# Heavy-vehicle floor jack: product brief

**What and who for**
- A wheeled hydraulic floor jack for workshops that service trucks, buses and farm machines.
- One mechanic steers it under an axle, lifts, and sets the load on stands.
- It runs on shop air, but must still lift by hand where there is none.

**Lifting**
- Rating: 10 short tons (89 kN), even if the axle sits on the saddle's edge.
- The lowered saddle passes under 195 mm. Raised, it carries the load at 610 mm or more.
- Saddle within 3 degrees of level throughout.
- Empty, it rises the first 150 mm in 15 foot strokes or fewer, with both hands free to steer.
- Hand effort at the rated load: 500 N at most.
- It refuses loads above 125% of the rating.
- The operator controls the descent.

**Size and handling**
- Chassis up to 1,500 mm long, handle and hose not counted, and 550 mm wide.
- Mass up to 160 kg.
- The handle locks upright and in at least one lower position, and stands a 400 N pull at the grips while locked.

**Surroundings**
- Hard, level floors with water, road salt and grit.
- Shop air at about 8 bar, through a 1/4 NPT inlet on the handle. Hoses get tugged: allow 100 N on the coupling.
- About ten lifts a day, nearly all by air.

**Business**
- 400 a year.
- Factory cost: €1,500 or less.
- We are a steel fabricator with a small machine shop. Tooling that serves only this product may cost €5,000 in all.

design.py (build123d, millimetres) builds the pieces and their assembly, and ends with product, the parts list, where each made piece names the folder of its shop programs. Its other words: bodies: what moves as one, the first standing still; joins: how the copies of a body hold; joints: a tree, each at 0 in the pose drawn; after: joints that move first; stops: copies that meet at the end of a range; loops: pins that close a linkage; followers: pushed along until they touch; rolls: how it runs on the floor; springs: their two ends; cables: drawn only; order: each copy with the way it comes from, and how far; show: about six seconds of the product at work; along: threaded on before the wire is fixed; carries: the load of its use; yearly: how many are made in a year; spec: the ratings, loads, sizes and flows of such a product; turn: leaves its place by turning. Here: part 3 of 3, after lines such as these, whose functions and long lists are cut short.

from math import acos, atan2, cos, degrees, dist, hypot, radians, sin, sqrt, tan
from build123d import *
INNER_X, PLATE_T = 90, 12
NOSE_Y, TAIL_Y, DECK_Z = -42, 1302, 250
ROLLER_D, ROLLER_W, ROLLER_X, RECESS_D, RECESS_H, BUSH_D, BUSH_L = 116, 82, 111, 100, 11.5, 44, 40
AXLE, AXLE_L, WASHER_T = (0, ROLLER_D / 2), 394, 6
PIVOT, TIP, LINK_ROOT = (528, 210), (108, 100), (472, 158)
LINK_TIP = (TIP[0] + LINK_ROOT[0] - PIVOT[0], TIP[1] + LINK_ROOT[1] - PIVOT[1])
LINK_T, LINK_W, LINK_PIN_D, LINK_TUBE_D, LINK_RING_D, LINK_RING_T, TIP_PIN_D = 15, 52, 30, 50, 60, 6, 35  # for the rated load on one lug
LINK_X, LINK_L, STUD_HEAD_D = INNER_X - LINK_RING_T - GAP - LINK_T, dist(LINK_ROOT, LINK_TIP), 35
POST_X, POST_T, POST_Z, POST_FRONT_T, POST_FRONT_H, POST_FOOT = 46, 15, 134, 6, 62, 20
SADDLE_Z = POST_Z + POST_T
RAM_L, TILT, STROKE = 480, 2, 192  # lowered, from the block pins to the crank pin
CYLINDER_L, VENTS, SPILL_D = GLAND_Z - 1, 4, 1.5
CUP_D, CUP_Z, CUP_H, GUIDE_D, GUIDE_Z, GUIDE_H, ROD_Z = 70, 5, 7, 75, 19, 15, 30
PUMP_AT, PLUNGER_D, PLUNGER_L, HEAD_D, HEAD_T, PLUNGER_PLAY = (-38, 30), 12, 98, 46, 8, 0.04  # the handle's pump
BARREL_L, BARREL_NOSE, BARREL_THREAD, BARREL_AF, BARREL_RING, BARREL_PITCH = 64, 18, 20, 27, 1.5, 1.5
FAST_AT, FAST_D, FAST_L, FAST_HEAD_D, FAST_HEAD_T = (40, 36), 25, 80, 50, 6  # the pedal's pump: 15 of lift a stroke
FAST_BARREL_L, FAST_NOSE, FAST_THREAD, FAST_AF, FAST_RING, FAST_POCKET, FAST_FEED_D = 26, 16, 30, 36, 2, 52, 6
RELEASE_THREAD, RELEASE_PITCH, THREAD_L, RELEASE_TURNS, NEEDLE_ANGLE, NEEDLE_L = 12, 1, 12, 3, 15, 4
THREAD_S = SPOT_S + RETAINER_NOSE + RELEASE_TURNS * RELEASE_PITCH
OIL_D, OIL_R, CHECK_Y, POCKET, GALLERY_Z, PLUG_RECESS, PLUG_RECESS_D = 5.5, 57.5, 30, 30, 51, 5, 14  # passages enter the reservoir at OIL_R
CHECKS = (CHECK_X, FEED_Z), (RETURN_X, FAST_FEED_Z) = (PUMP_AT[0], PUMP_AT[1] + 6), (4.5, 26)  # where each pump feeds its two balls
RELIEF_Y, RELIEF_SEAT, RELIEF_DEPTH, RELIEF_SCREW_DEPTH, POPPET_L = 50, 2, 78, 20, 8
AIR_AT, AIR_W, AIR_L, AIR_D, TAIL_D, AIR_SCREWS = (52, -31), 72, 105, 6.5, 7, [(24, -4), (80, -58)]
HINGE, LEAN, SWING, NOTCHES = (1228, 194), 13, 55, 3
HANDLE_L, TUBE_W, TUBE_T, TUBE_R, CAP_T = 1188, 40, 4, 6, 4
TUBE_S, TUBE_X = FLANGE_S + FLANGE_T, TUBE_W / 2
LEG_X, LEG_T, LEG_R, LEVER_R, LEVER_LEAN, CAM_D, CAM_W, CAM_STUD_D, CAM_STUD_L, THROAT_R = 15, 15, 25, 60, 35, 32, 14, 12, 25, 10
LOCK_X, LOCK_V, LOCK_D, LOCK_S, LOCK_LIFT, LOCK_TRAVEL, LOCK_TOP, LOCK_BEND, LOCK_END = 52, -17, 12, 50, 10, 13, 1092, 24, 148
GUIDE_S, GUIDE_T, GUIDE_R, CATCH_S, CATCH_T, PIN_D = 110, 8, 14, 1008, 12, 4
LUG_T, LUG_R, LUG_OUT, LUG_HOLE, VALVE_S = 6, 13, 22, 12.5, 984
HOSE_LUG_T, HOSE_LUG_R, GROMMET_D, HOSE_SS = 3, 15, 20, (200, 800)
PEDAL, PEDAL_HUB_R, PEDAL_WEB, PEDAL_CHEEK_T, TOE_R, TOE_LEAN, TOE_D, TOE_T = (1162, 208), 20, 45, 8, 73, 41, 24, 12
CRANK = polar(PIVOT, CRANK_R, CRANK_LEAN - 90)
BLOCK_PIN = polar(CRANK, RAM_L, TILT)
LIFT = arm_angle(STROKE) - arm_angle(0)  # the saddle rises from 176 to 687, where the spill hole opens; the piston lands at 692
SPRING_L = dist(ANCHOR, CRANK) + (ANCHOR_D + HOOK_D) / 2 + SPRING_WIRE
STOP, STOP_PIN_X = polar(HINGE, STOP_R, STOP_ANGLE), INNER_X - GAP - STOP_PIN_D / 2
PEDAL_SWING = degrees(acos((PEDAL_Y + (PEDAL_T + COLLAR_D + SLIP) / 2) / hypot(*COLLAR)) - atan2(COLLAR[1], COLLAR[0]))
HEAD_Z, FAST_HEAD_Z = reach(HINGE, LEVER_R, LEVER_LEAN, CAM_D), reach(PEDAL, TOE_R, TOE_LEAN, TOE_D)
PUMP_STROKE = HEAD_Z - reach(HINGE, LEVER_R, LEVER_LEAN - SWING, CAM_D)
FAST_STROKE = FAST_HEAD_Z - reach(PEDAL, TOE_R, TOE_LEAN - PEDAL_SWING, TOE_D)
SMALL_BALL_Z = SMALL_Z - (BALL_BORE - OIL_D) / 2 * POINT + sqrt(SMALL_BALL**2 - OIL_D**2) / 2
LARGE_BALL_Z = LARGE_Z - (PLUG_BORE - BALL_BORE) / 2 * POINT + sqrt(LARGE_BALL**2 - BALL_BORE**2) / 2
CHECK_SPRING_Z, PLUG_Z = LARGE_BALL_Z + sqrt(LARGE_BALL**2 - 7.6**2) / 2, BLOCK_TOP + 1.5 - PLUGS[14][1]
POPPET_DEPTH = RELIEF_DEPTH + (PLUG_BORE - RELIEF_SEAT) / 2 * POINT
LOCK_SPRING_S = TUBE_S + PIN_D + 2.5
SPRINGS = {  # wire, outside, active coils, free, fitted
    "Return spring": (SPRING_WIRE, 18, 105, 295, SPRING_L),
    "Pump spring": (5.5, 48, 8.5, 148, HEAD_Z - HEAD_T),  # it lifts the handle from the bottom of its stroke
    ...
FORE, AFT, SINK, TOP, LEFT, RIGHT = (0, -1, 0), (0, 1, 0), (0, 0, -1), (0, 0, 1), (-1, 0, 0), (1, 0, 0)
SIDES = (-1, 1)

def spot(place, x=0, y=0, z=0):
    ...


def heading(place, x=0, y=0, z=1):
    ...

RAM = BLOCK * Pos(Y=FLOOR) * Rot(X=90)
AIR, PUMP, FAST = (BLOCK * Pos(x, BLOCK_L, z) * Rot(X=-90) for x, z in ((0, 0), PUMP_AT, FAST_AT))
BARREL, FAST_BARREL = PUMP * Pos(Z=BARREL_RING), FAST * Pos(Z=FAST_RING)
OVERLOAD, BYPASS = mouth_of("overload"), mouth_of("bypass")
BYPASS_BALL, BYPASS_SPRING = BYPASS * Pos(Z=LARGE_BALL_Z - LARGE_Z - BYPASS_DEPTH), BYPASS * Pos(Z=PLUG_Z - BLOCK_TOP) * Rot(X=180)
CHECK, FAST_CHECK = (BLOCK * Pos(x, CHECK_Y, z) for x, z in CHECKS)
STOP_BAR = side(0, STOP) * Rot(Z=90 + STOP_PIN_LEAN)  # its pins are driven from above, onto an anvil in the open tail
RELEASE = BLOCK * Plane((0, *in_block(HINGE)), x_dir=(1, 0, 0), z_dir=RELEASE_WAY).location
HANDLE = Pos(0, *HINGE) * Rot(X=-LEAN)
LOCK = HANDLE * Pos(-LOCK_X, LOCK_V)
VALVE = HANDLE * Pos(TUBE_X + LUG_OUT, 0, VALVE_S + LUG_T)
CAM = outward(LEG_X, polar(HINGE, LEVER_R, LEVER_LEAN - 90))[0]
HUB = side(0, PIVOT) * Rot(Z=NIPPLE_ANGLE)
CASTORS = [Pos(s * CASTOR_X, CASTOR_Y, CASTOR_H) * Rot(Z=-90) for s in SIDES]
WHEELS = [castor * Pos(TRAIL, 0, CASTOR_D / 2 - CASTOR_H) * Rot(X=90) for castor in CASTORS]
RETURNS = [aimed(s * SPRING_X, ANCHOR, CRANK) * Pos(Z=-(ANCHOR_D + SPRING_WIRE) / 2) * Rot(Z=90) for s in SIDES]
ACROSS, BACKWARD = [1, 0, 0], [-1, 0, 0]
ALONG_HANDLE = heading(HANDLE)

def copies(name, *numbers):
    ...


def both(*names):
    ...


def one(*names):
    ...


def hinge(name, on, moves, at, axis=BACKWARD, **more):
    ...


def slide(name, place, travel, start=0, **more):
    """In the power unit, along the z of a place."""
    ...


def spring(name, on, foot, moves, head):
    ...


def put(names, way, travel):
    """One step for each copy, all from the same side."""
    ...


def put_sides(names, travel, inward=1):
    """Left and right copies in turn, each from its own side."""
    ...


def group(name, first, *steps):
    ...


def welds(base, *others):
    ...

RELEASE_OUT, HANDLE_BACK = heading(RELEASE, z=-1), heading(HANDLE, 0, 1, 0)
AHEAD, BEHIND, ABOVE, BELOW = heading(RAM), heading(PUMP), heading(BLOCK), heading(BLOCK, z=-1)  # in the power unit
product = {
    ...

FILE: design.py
    "bodies": {
        "frame": [],
        "arm": [*both("Arm cheek", "Circlip 35", "Circlip 50"), *one("Arm plate", "Arm hub", "Grease nipple", "Crank pin", "Tip pin")],
        "post": [*both("Post side", "Circlip 30"), *one("Post top", "Post front", "Link tube", "Link pin")],
        "saddle": one("Saddle", "Saddle nut"),
        "left link": ["Link-1"], "right link": ["Link-2"], "left stud": ["Link stud-1", "Circlip 30-3"], "right stud": ["Link stud-2", "Circlip 30-4"],
        "power unit": [*one("Valve block", "Cylinder", "Cylinder O-ring", "Reservoir", "Filler boss", "Filler ring", "Filler plug", "Gland nut", "Rod ring", "Rod seal", "Wiper",
                            "Barrel ring", "Pump barrel", "Plunger O-ring", "Backup ring", "Pedal barrel ring", "Pedal barrel", "Pedal O-ring", "Check spring",
                            "Pedal check spring", "Overload screw", "Feed plug", "Release nut", "Air pump"),
                       *both("Reservoir O-ring", "Air pump O-ring", "Air pump washer", "Air pump screw", "Overload spring"), "Valve ring-4", "Valve plug-4",
                       *[copy for name in ("Valve ring", "Valve plug", "Passage ring", "Passage plug") for copy in copies(name, 1, 2, 3)]],
        "piston": [*one("Piston", "Piston cup", "Guide ring", "Ram rod", "Ram block"), *both("Ram pin", "Crank bush")],
        "handle": [*one("Handle tube", "Handle cap", "Crossbar", "Fork flange", "Cam stud", "Cam washer", "Cam nut", "Valve lug", "Air valve", "Valve nut", "Coupler plug",
                        "Fork leg", "Fork cheek", "Rod guide", "Catch guide", "Lock spring"), *both("Grip", "Trunnion", "Handle pin", "Collar screw", "Hose lug", "Grommet")],
        "cam": ["Cam roller-1"], "air lever": ["Air lever-1"], "plunger": one("Plunger", "Pump spring"), "pedal plunger": one("Pedal plunger", "Pedal spring"),
        "lock": [*one("Lock rod", "Lock washer", "Lock grip"), *copies("Lock pin", 1, 2, 3)],
        "pedal": one("Pedal", "Pedal toe", "Pedal cheek", "Pedal shaft", "Pedal pin", "Circlip 20"),
        "release": one("Release screw", "Release O-ring", "Joint yoke", "Release pin"),
        "spider": ["Joint spider-1"], "stop bar": ["Stop bar-1", *both("Stop pin")],
        "knob": ["Joint yoke-2", "Release rod-1", "Knob-1", *copies("Release pin", 2, 3)],
        "overload": ["Poppet-1"], "bypass": ["Bypass ball-1"],
        **{f"{name.lower()} {n}": [f"{name} ball-{n}"] for name in ("Suction", "Delivery") for n in (1, 2)},
        **{f"roller {n}": [f"Roller-{n}", f"Roller bush-{n}"] for n in (1, 2)},
        **{f"fork {n}": [f"Castor fork-{n}"] for n in (1, 2)},
        **{f"wheel {n}": [f"Castor wheel-{n}"] for n in (1, 2)},
    },

    "joins": [
        *[join for n in (1, 2) for join in (
            *welds(f"Side plate-{n}", *copies("Boss", n, n + 2, n + 4), f"Axle ring-{n}", f"Link ring-{n}", f"Castor shelf-{n}", f"Castor gusset-{n}", *both("Cover bar")),
            *welds(f"Castor shelf-{n}", f"Castor gusset-{n}"),
            *welds(f"Arm cheek-{n}", "Arm plate-1", "Arm hub-1"),
            *welds(f"Post side-{n}", "Post top-1", "Post front-1", "Link tube-1"),
            *welds(one("Fork leg", "Fork cheek")[n - 1], "Fork flange-1", f"Trunnion-{n}"),
            [f"Roller bush-{n}", f"Roller-{n}", "press"], [f"Crank bush-{n}", "Ram block-1", "press"], [f"Grip-{n}", "Crossbar-1", "press"],
            [f"Stop pin-{n}", "Stop bar-1", "press"])],
        *welds("Handle tube-1", *one("Handle cap", "Crossbar", "Fork flange", "Valve lug", "Rod guide", "Catch guide"), *both("Hose lug")),
        *welds("Pedal-1", "Pedal toe-1", "Pedal cheek-1"),
        *welds("Lock plate-1", "Tie bar-2"),
        *welds("Reservoir-1", "Filler boss-1"),
        *[[clip, shaft, "snap"] for shaft, clips in {
            "Axle-1": both("Circlip 40"), "Crank pin-1": both("Circlip 50"), "Tip pin-1": both("Circlip 35"), "Link pin-1": both("Circlip 30"),
            "Link stud-1": ["Circlip 30-3"], "Link stud-2": ["Circlip 30-4"], "Pedal shaft-1": ["Circlip 20-1"],
            "Piston-1": one("Guide ring", "Piston cup"), "Gland nut-1": one("Rod ring", "Rod seal")}.items() for clip in clips],
        ["Lock grip-1", "Lock rod-1", "press"], ["Ram pin-1", "Piston-1", "press"], ["Ram pin-2", "Ram block-1", "press"],
        ["Wiper-1", "Gland nut-1", "press"], ["Pedal pin-1", "Pedal toe-1", "press"],
        *[[pin, "Lock rod-1", "press"] for pin in copies("Lock pin", 1, 2, 3)],
        *[[f"Release pin-{n + 1}", hub, "press"] for n, hub in enumerate((*both("Joint yoke"), "Knob-1"))],
    ],
    "joints": [
        hinge("lift", "frame", "arm", PIVOT, range=[0, LIFT], after={"pump": 0, "release": 0}, holds_by="load"),
        hinge("level", "arm", "post", TIP),
        *[joint for s, hand in zip(SIDES, ("left", "right")) for joint in (  # the studs float in plate and link
            hinge(f"{hand} stud", "frame", f"{hand} stud", [s * (INNER_X + PLATE_T / 2), *LINK_ROOT]),
            hinge(f"{hand} link", "frame", f"{hand} link", [s * (LINK_X + LINK_T / 2), *LINK_ROOT]))],
        hinge("swivel", "post", "saddle", [0, TIP[0], SADDLE_Z - POST_T / 2], TOP),
        hinge("swing", "frame", "power unit", BLOCK_PIN),
        slide("piston", RAM * Pos(Z=GUIDE_Z), STROKE, after={"pump": 0, "release": 0}, holds_by="load"),
        hinge("pump", "frame", "handle", HINGE, range=[0, SWING], after={"lock.slide": LOCK_LIFT, "lift": 0, "release": 0}, holds_by=["Lock rod-1", "Lock plate-1"]),
        hinge("cam", "handle", "cam", spot(CAM, z=LEG_T + CAM_W / 2)),
        hinge("pedal", "frame", "pedal", PEDAL, range=[0, PEDAL_SWING], holds_by="hand"),
        hinge("stop bar", "frame", "stop bar", STOP),
        slide("plunger", BARREL * Pos(Z=BARREL_L) * Rot(X=180), PUMP_STROKE + 2.5, -1.5),  # the power unit's swing adds to the stroke at both ends
        slide("pedal plunger", FAST_BARREL * Pos(Z=FAST_BARREL_L) * Rot(X=180), FAST_STROKE + 2, -2),
        {"name": "lock", "type": "turn-slide", "on": "handle", "moves": "lock", "at": spot(LOCK, z=GUIDE_S), "axis": ALONG_HANDLE,
         "range": {"slide": [0, LOCK_TRAVEL], "turn": [-115, 150]}, "after": {"lock.slide": LOCK_TRAVEL}},  # lifted and turned, it rests on its catch pin
        {"name": "release", "type": "screw", "on": "power unit", "moves": "release", "at": spot(RELEASE, z=THREAD_S + THREAD_L / 2), "axis": RELEASE_OUT,
         "pitch": RELEASE_PITCH, "range": [0, 360 * RELEASE_TURNS], "after": {"lift": 0, "pump": 0}},
        hinge("spider", "release", "spider", HINGE),
        hinge("knob", "spider", "knob", HINGE, HANDLE_BACK),
        hinge("air", "handle", "air lever", spot(VALVE, 11, 0, 8), heading(HANDLE, 0, -1, 0), range=[0, 25], holds_by="hand"),
        slide("overload", OVERLOAD * Pos(Z=POPPET_L - POPPET_DEPTH), 1, holds_by="load"),
        slide("bypass", BYPASS_BALL, 1, holds_by="load"),
        *[joint for n, at in enumerate((CHECK, FAST_CHECK), 1) for joint in (
            slide(f"suction {n}", at * Pos(Z=SMALL_BALL_Z), 2, holds_by="load"),
            slide(f"delivery {n}", at * Pos(Z=LARGE_BALL_Z), 2, holds_by="load"))],
        *[joint for n, s in enumerate(SIDES, 1) for joint in (
            hinge(f"roller {n}", "frame", f"roller {n}", [s * (ROLLER_X + ROLLER_W / 2), *AXLE]),
            hinge(f"castor {n}", "frame", f"fork {n}", spot(CASTORS[n - 1], z=-17), TOP),
            hinge(f"wheel {n}", f"fork {n}", f"wheel {n}", spot(WHEELS[n - 1])))],
    ],
    "loops": [
        *[{"between": [link, "post"], "at": [s * (LINK_X + LINK_T / 2), *LINK_TIP], "axis": ACROSS} for s, link in zip(SIDES, ("left link", "right link"))],
        {"between": ["piston", "arm"], "at": [0, *CRANK], "axis": ACROSS},
        # The release rod turns and slides in the cap's round hole
        {"between": ["handle", "knob"], "type": "slot", "at": spot(HANDLE, z=HANDLE_L - CAP_T / 2), "axis": ACROSS, "along": ALONG_HANDLE},
    ],
    "stops": [
        {"joint": "lift", "at": 0, "between": ["Piston-1", "Valve block-1"]},
        {"joint": "lift", "at": LIFT, "between": ["Piston-1", "Gland nut-1"]},
        *[{"joint": "pump", "at": end, "between": ["Fork leg-1", "Stop bar-1"]} for end in (0, SWING)],
        {"joint": "pedal", "at": 0, "between": ["Pedal toe-1", "Trunnion-2"]},
        {"joint": "pedal", "at": PEDAL_SWING, "between": ["Pedal-1", "Trunnion-2"]},
        {"joint": "release", "at": 0, "between": ["Release screw-1", "Valve block-1"]},
        {"joint": "release", "at": 360 * RELEASE_TURNS, "between": ["Release screw-1", "Release nut-1"]},
    ],
    "followers": [{"joint": "plunger", "between": ["Plunger-1", "Cam roller-1"], "toward": -1},
                  {"joint": "pedal plunger", "between": ["Pedal plunger-1", "Pedal toe-1"], "toward": -1}],
    "springs": [
        *[spring(f"Return spring-{n}", "frame", spot(at), "arm", spot(at, z=SPRING_L)) for n, at in enumerate(RETURNS, 1)],
        spring("Pump spring-1", "power unit", spot(PUMP), "plunger", spot(PUMP, z=HEAD_Z - HEAD_T)),
        spring("Pedal spring-1", "power unit", spot(FAST), "pedal plunger", spot(FAST, z=FAST_HEAD_Z - FAST_HEAD_T)),
        spring("Lock spring-1", "handle", spot(LOCK, z=GUIDE_S), "lock", spot(LOCK, z=LOCK_SPRING_S)),
        spring("Check spring-1", "power unit", spot(CHECK, z=PLUG_Z - FEED_Z), "delivery 1", spot(CHECK, z=CHECK_SPRING_Z)),
        spring("Pedal check spring-1", "power unit", spot(FAST_CHECK, z=PLUG_Z - FAST_FEED_Z), "delivery 2", spot(FAST_CHECK, z=CHECK_SPRING_Z)),
        spring("Overload spring-1", "power unit", spot(OVERLOAD, z=-RELIEF_SCREW_DEPTH), "overload", spot(OVERLOAD, z=POPPET_L - POPPET_DEPTH)),
        spring("Overload spring-2", "power unit", spot(BYPASS_SPRING), "bypass", spot(BYPASS_SPRING, z=SPRINGS["Overload spring"][-1])),
    ],
    "cables": [{"d": 11, "finish": "black rubber", "through": [  # the air hose; a ferrule is crimped over each tail
        ["handle", spot(VALVE, z=-24), heading(HANDLE, z=-1)],
        ["handle", spot(HANDLE, 29, 24, 910), heading(HANDLE, -0.3, 0.35, -1)],
        *[["handle", spot(HANDLE, 0, TUBE_X + LUG_OUT, s), heading(HANDLE, z=-1)] for s in reversed(HOSE_SS)],
        ["frame", [10, TAIL_Y + 14, 130], SINK],
        ["power unit", spot(AIR, AIR_AT[0], -AIR_AT[1], AIR_L + 20), AHEAD]]}],
    "rolls": {"along": FORE, "wheels": [[f"{joint} {n}", f"{name}-{n}"] for joint, name in (("roller", "Roller"), ("wheel", "Castor wheel")) for n in (1, 2)]},
    "order": [
        *group("frame", "Side plate-1", put(both("Cover bar"), RIGHT, 40), put(["Side plate-2"], RIGHT, 40), put_sides(both("Axle ring", "Link ring"), 20, -1),
               put_sides([*copies("Boss", 1, 2, 3, 4, 5, 6), *both("Castor shelf", "Castor gusset")], 40)),
        {"put": ["@frame"]},
        *put(["Axle-1"], RIGHT, 400),
        *put(both("Axle screw"), FORE, 20),
        *[step for n, s in enumerate(SIDES, 1) for step in (
            *group(f"roller {n}", f"Roller-{n}", put([f"Roller bush-{n}"], (s, 0, 0), 70)),
            *put([f"@roller {n}", f"Roller washer-{n}", f"Circlip 40-{n}"], (s, 0, 0), 90))],
        *put(["Tie bar-1"], SINK, 50), *put_sides(both("Tie bolt"), 40),
        *group("post", "Post side-1", put(one("Link tube", "Post top", "Post front"), RIGHT, 160), put(["Post side-2"], RIGHT, 60),
               put(["Saddle-1"], TOP, 40), put(["Saddle nut-1"], SINK, 20)),
        *group("ram block", "Ram block-1", put_sides(both("Crank bush"), 50)),
        *group("arm", "Arm hub-1", put_sides(both("Arm cheek"), 60), put(["Arm plate-1"], TOP, 30), put(["Grease nipple-1"], heading(HUB, 1, 0, 0), 20),
               put(["@ram block"], AFT, 100), put(["Crank pin-1"], RIGHT, 180), put_sides(both("Circlip 50"), 30), put(["@post"], FORE, 150),
               put(["Tip pin-1"], RIGHT, 140), put_sides(both("Circlip 35"), 15), put(["Link pin-1"], RIGHT, 190), put_sides(both("Link", "Circlip 30", "Return spring"), 25)),
        {"put": ["@arm"], "path": [[0, 0, 55], [0, -45, 45], [0, -35, 0], [0, 0, 22], heading(RETURNS[0], z=420), [0, 0, 300]]},
        *put(["Pivot shaft-1"], RIGHT, 250), *put(both("Pivot screw"), FORE, 20),
        *put_sides(both("Link stud"), 45), *put_sides(copies("Circlip 30", 3, 4), 5, -1),
        *group("piston", "Piston-1", put(one("Guide ring", "Piston cup"), BEHIND, 50), put(["Ram rod-1"], AHEAD, 40), put(["Ram pin-1"], ABOVE, 80)),
        *group("cylinder", "Cylinder-1", put(["Cylinder O-ring-1"], BEHIND, 10)),
        *group("reservoir", "Reservoir-1", put(["Filler boss-1"], ABOVE, 20)),
        *group("gland", "Gland nut-1", put(["Reservoir O-ring-2", "Rod ring-1"], BEHIND, 40), put(one("Rod seal", "Wiper"), AHEAD, 25)),
        *group("barrel", "Pump barrel-1", put(one("Backup ring", "Plunger O-ring"), BEHIND, 15), put(["Barrel ring-1"], AHEAD, 20)),
        *group("pedal barrel", "Pedal barrel-1", put(["Pedal O-ring-1"], BEHIND, 15), put(["Pedal barrel ring-1"], AHEAD, 20)),
        *group("release", "Release screw-1", put(["Release O-ring-1"], heading(RELEASE), 30)),
        *group("air pump", "Air pump-1", put(both("Air pump O-ring"), AHEAD, 10)),
        *group("power unit", "Valve block-1",
               put([*both("Suction ball", "Delivery ball"), *one("Check spring", "Pedal check spring"), *both("Valve ring", "Valve plug")], ABOVE, 60),
               put([*one("Poppet", "Overload spring", "Overload screw"), "Valve ring-3", "Valve plug-3", *copies("Passage ring", 2, 3), *copies("Passage plug", 2, 3)], BELOW, 95),
               put(["Bypass ball-1", "Overload spring-2", "Valve ring-4", "Valve plug-4"], BELOW, 95),
               put(one("Passage ring", "Passage plug"), LEFT, 20), put(["Feed plug-1"], RIGHT, 15), put(["@release"], RELEASE_OUT, 80), put(["Release nut-1"], RELEASE_OUT, 150),
               put(["@barrel", "@pedal barrel", *one("Pump spring", "Plunger", "Pedal spring", "Pedal plunger"), "@air pump",
                    *both("Air pump washer", "Air pump screw")], BEHIND, 130),
               [{"put": ["Joint yoke-1", "Joint spider-1", "Joint yoke-2"], "from": RELEASE_OUT, "travel": 30}], put(["Release pin-1"], RIGHT, 30),
               put(["Reservoir O-ring-1", "@cylinder", "@piston", "@reservoir"], AHEAD, 420), put(["@gland"], AHEAD, 190), put(one("Filler ring", "Filler plug"), ABOVE, 20)),
        {"put": ["@power unit"], "path": [heading(RAM, z=-32), [0, 680, 0]]},
        *put_sides([*both("Block pin"), *copies("Grease nipple", 2, 3)], 70), *put(copies("Pivot screw", 3, 4), AFT, 20),
        *[{"put": [f"Castor head-{n}", f"Castor fork-{n}", f"Castor wheel-{n}"], "from": SINK, "travel": 60} for n in (1, 2)], *put(both("Castor nut"), TOP, 40),
        *put(["Ram pin-2"], BELOW, 70), *put_sides(both("Anchor bolt"), 40),
        *group("pedal", "Pedal-1", put(["Pedal toe-1"], SINK, 60), put(["Pedal cheek-1"], RIGHT, 30)),
        *put(["@pedal"], AFT, 180), *put(one("Pedal shaft", "Circlip 20"), RIGHT, 220), *put(["Pedal pin-1"], TOP, 50),
        *group("lock plate", "Lock plate-1", put(["Tie bar-2"], RIGHT, 60)),
        *group("lock rod", "Lock rod-1", put(["Lock pin-2"], LEFT, 30)),
        *group("handle", "Handle tube-1", put(["Fork flange-1"], heading(HANDLE, z=-1), 50), put_sides([*one("Fork leg", "Fork cheek"), *both("Trunnion")], 30),
               put(one("Rod guide", "Catch guide"), LEFT, 30), put(["Valve lug-1"], RIGHT, 30), put(both("Hose lug"), HANDLE_BACK, 30),
               put(["Crossbar-1"], RIGHT, 200), put(["Handle cap-1", *both("Grommet")], ALONG_HANDLE, 20),
               put(one("Lock spring", "Lock washer"), LEFT, 40), put(["@lock rod"], ALONG_HANDLE, 1100),
               put(copies("Lock pin", 1, 3), HANDLE_BACK, 30), put(["Lock grip-1"], LEFT, 90), put_sides(both("Grip"), 120),
               [{"put": one("Air valve", "Air lever"), "from": ALONG_HANDLE, "travel": 45}], put(["Valve nut-1"], heading(HANDLE, z=-1), 35),
               put(["Coupler plug-1"], ALONG_HANDLE, 20), [{"put": one("Cam stud", "Cam roller"), "from": LEFT, "travel": 30}],
               put(one("Cam washer", "Cam nut"), RIGHT, 15), put(["@lock plate"], LEFT, 200)),
        *put(["@handle"], AFT, 200),
        *put_sides([*both("Handle pin"), *copies("Tie bolt", 3, 4)], 100), *put(both("Collar screw"), AFT, 20),
        *put(["Stop bar-1"], RIGHT, 220), *put(both("Stop pin"), heading(STOP_BAR, 1, 0, 0), 120),
        *put(["Release rod-1"], ALONG_HANDLE, 1230), *put(["Release pin-2"], HANDLE_BACK, 30), *put(["Knob-1"], ALONG_HANDLE, 30), *put(["Release pin-3"], HANDLE_BACK, 30),
        *put(["Cover-1", *copies("Cover screw", 1, 2, 3, 4)], TOP, 30), *put_sides(both("Cover bolt"), 30),
    ],
    "show": [
        {"move": {"lift": lift, "pump": pump, "release": release, **more}, "seconds": seconds} for lift, pump, release, more, seconds in (
            (2, 0, 0, {"pedal": PEDAL_SWING}, 0.4), (2, 0, 0, {"pedal": 0}, 0.3),
            (4, 0, 0, {"pedal": PEDAL_SWING}, 0.4), (4, 0, 0, {"pedal": 0, "lock.slide": LOCK_LIFT}, 0.3),
            (4.6, SWING, 0, {}, 0.7), (4.6, 0, 0, {}, 0.5), (4.6, 0, 0, {"lock.slide": 0, "air": 25}, 0.3),
            (LIFT - 1, 0, 0, {}, 1.6), (LIFT - 1, 0, 0, {"air": 0}, 0.2),
            (LIFT - 1, 0, 360 * RELEASE_TURNS, {}, 0.6), (0, 0, 360 * RELEASE_TURNS, {}, 1.2))
    ],
    "carries": [{"on": ["Saddle-1"], "newtons": 89000}],
    "spec": {
        "mates": [["Air valve-1", "1/4 NPT"]],
        "loads": [{"in": "Cylinder-1", "bar": 700}, {"joint": "pump", "newtons": 400}],
        "work": [{"drive": "pump", "by": "arm", "out": "plunger", "travel": 54, "newtons": 7200},
                 {"drive": "pedal", "by": "foot", "out": "pedal plunger", "travel": 45, "newtons": 250}],
        "flows": [{"of": "hydraulic oil", "bar": 700, "in": spot(FAST_CHECK, z=GALLERY_Z - FAST_FEED_Z), "out": spot(RAM, 0, -OIL_R, CYLINDER_L / 2),
                   "open": {"release": 360 * RELEASE_TURNS}, "shut": {"release": 0}, "bore": 1}],
    },
}
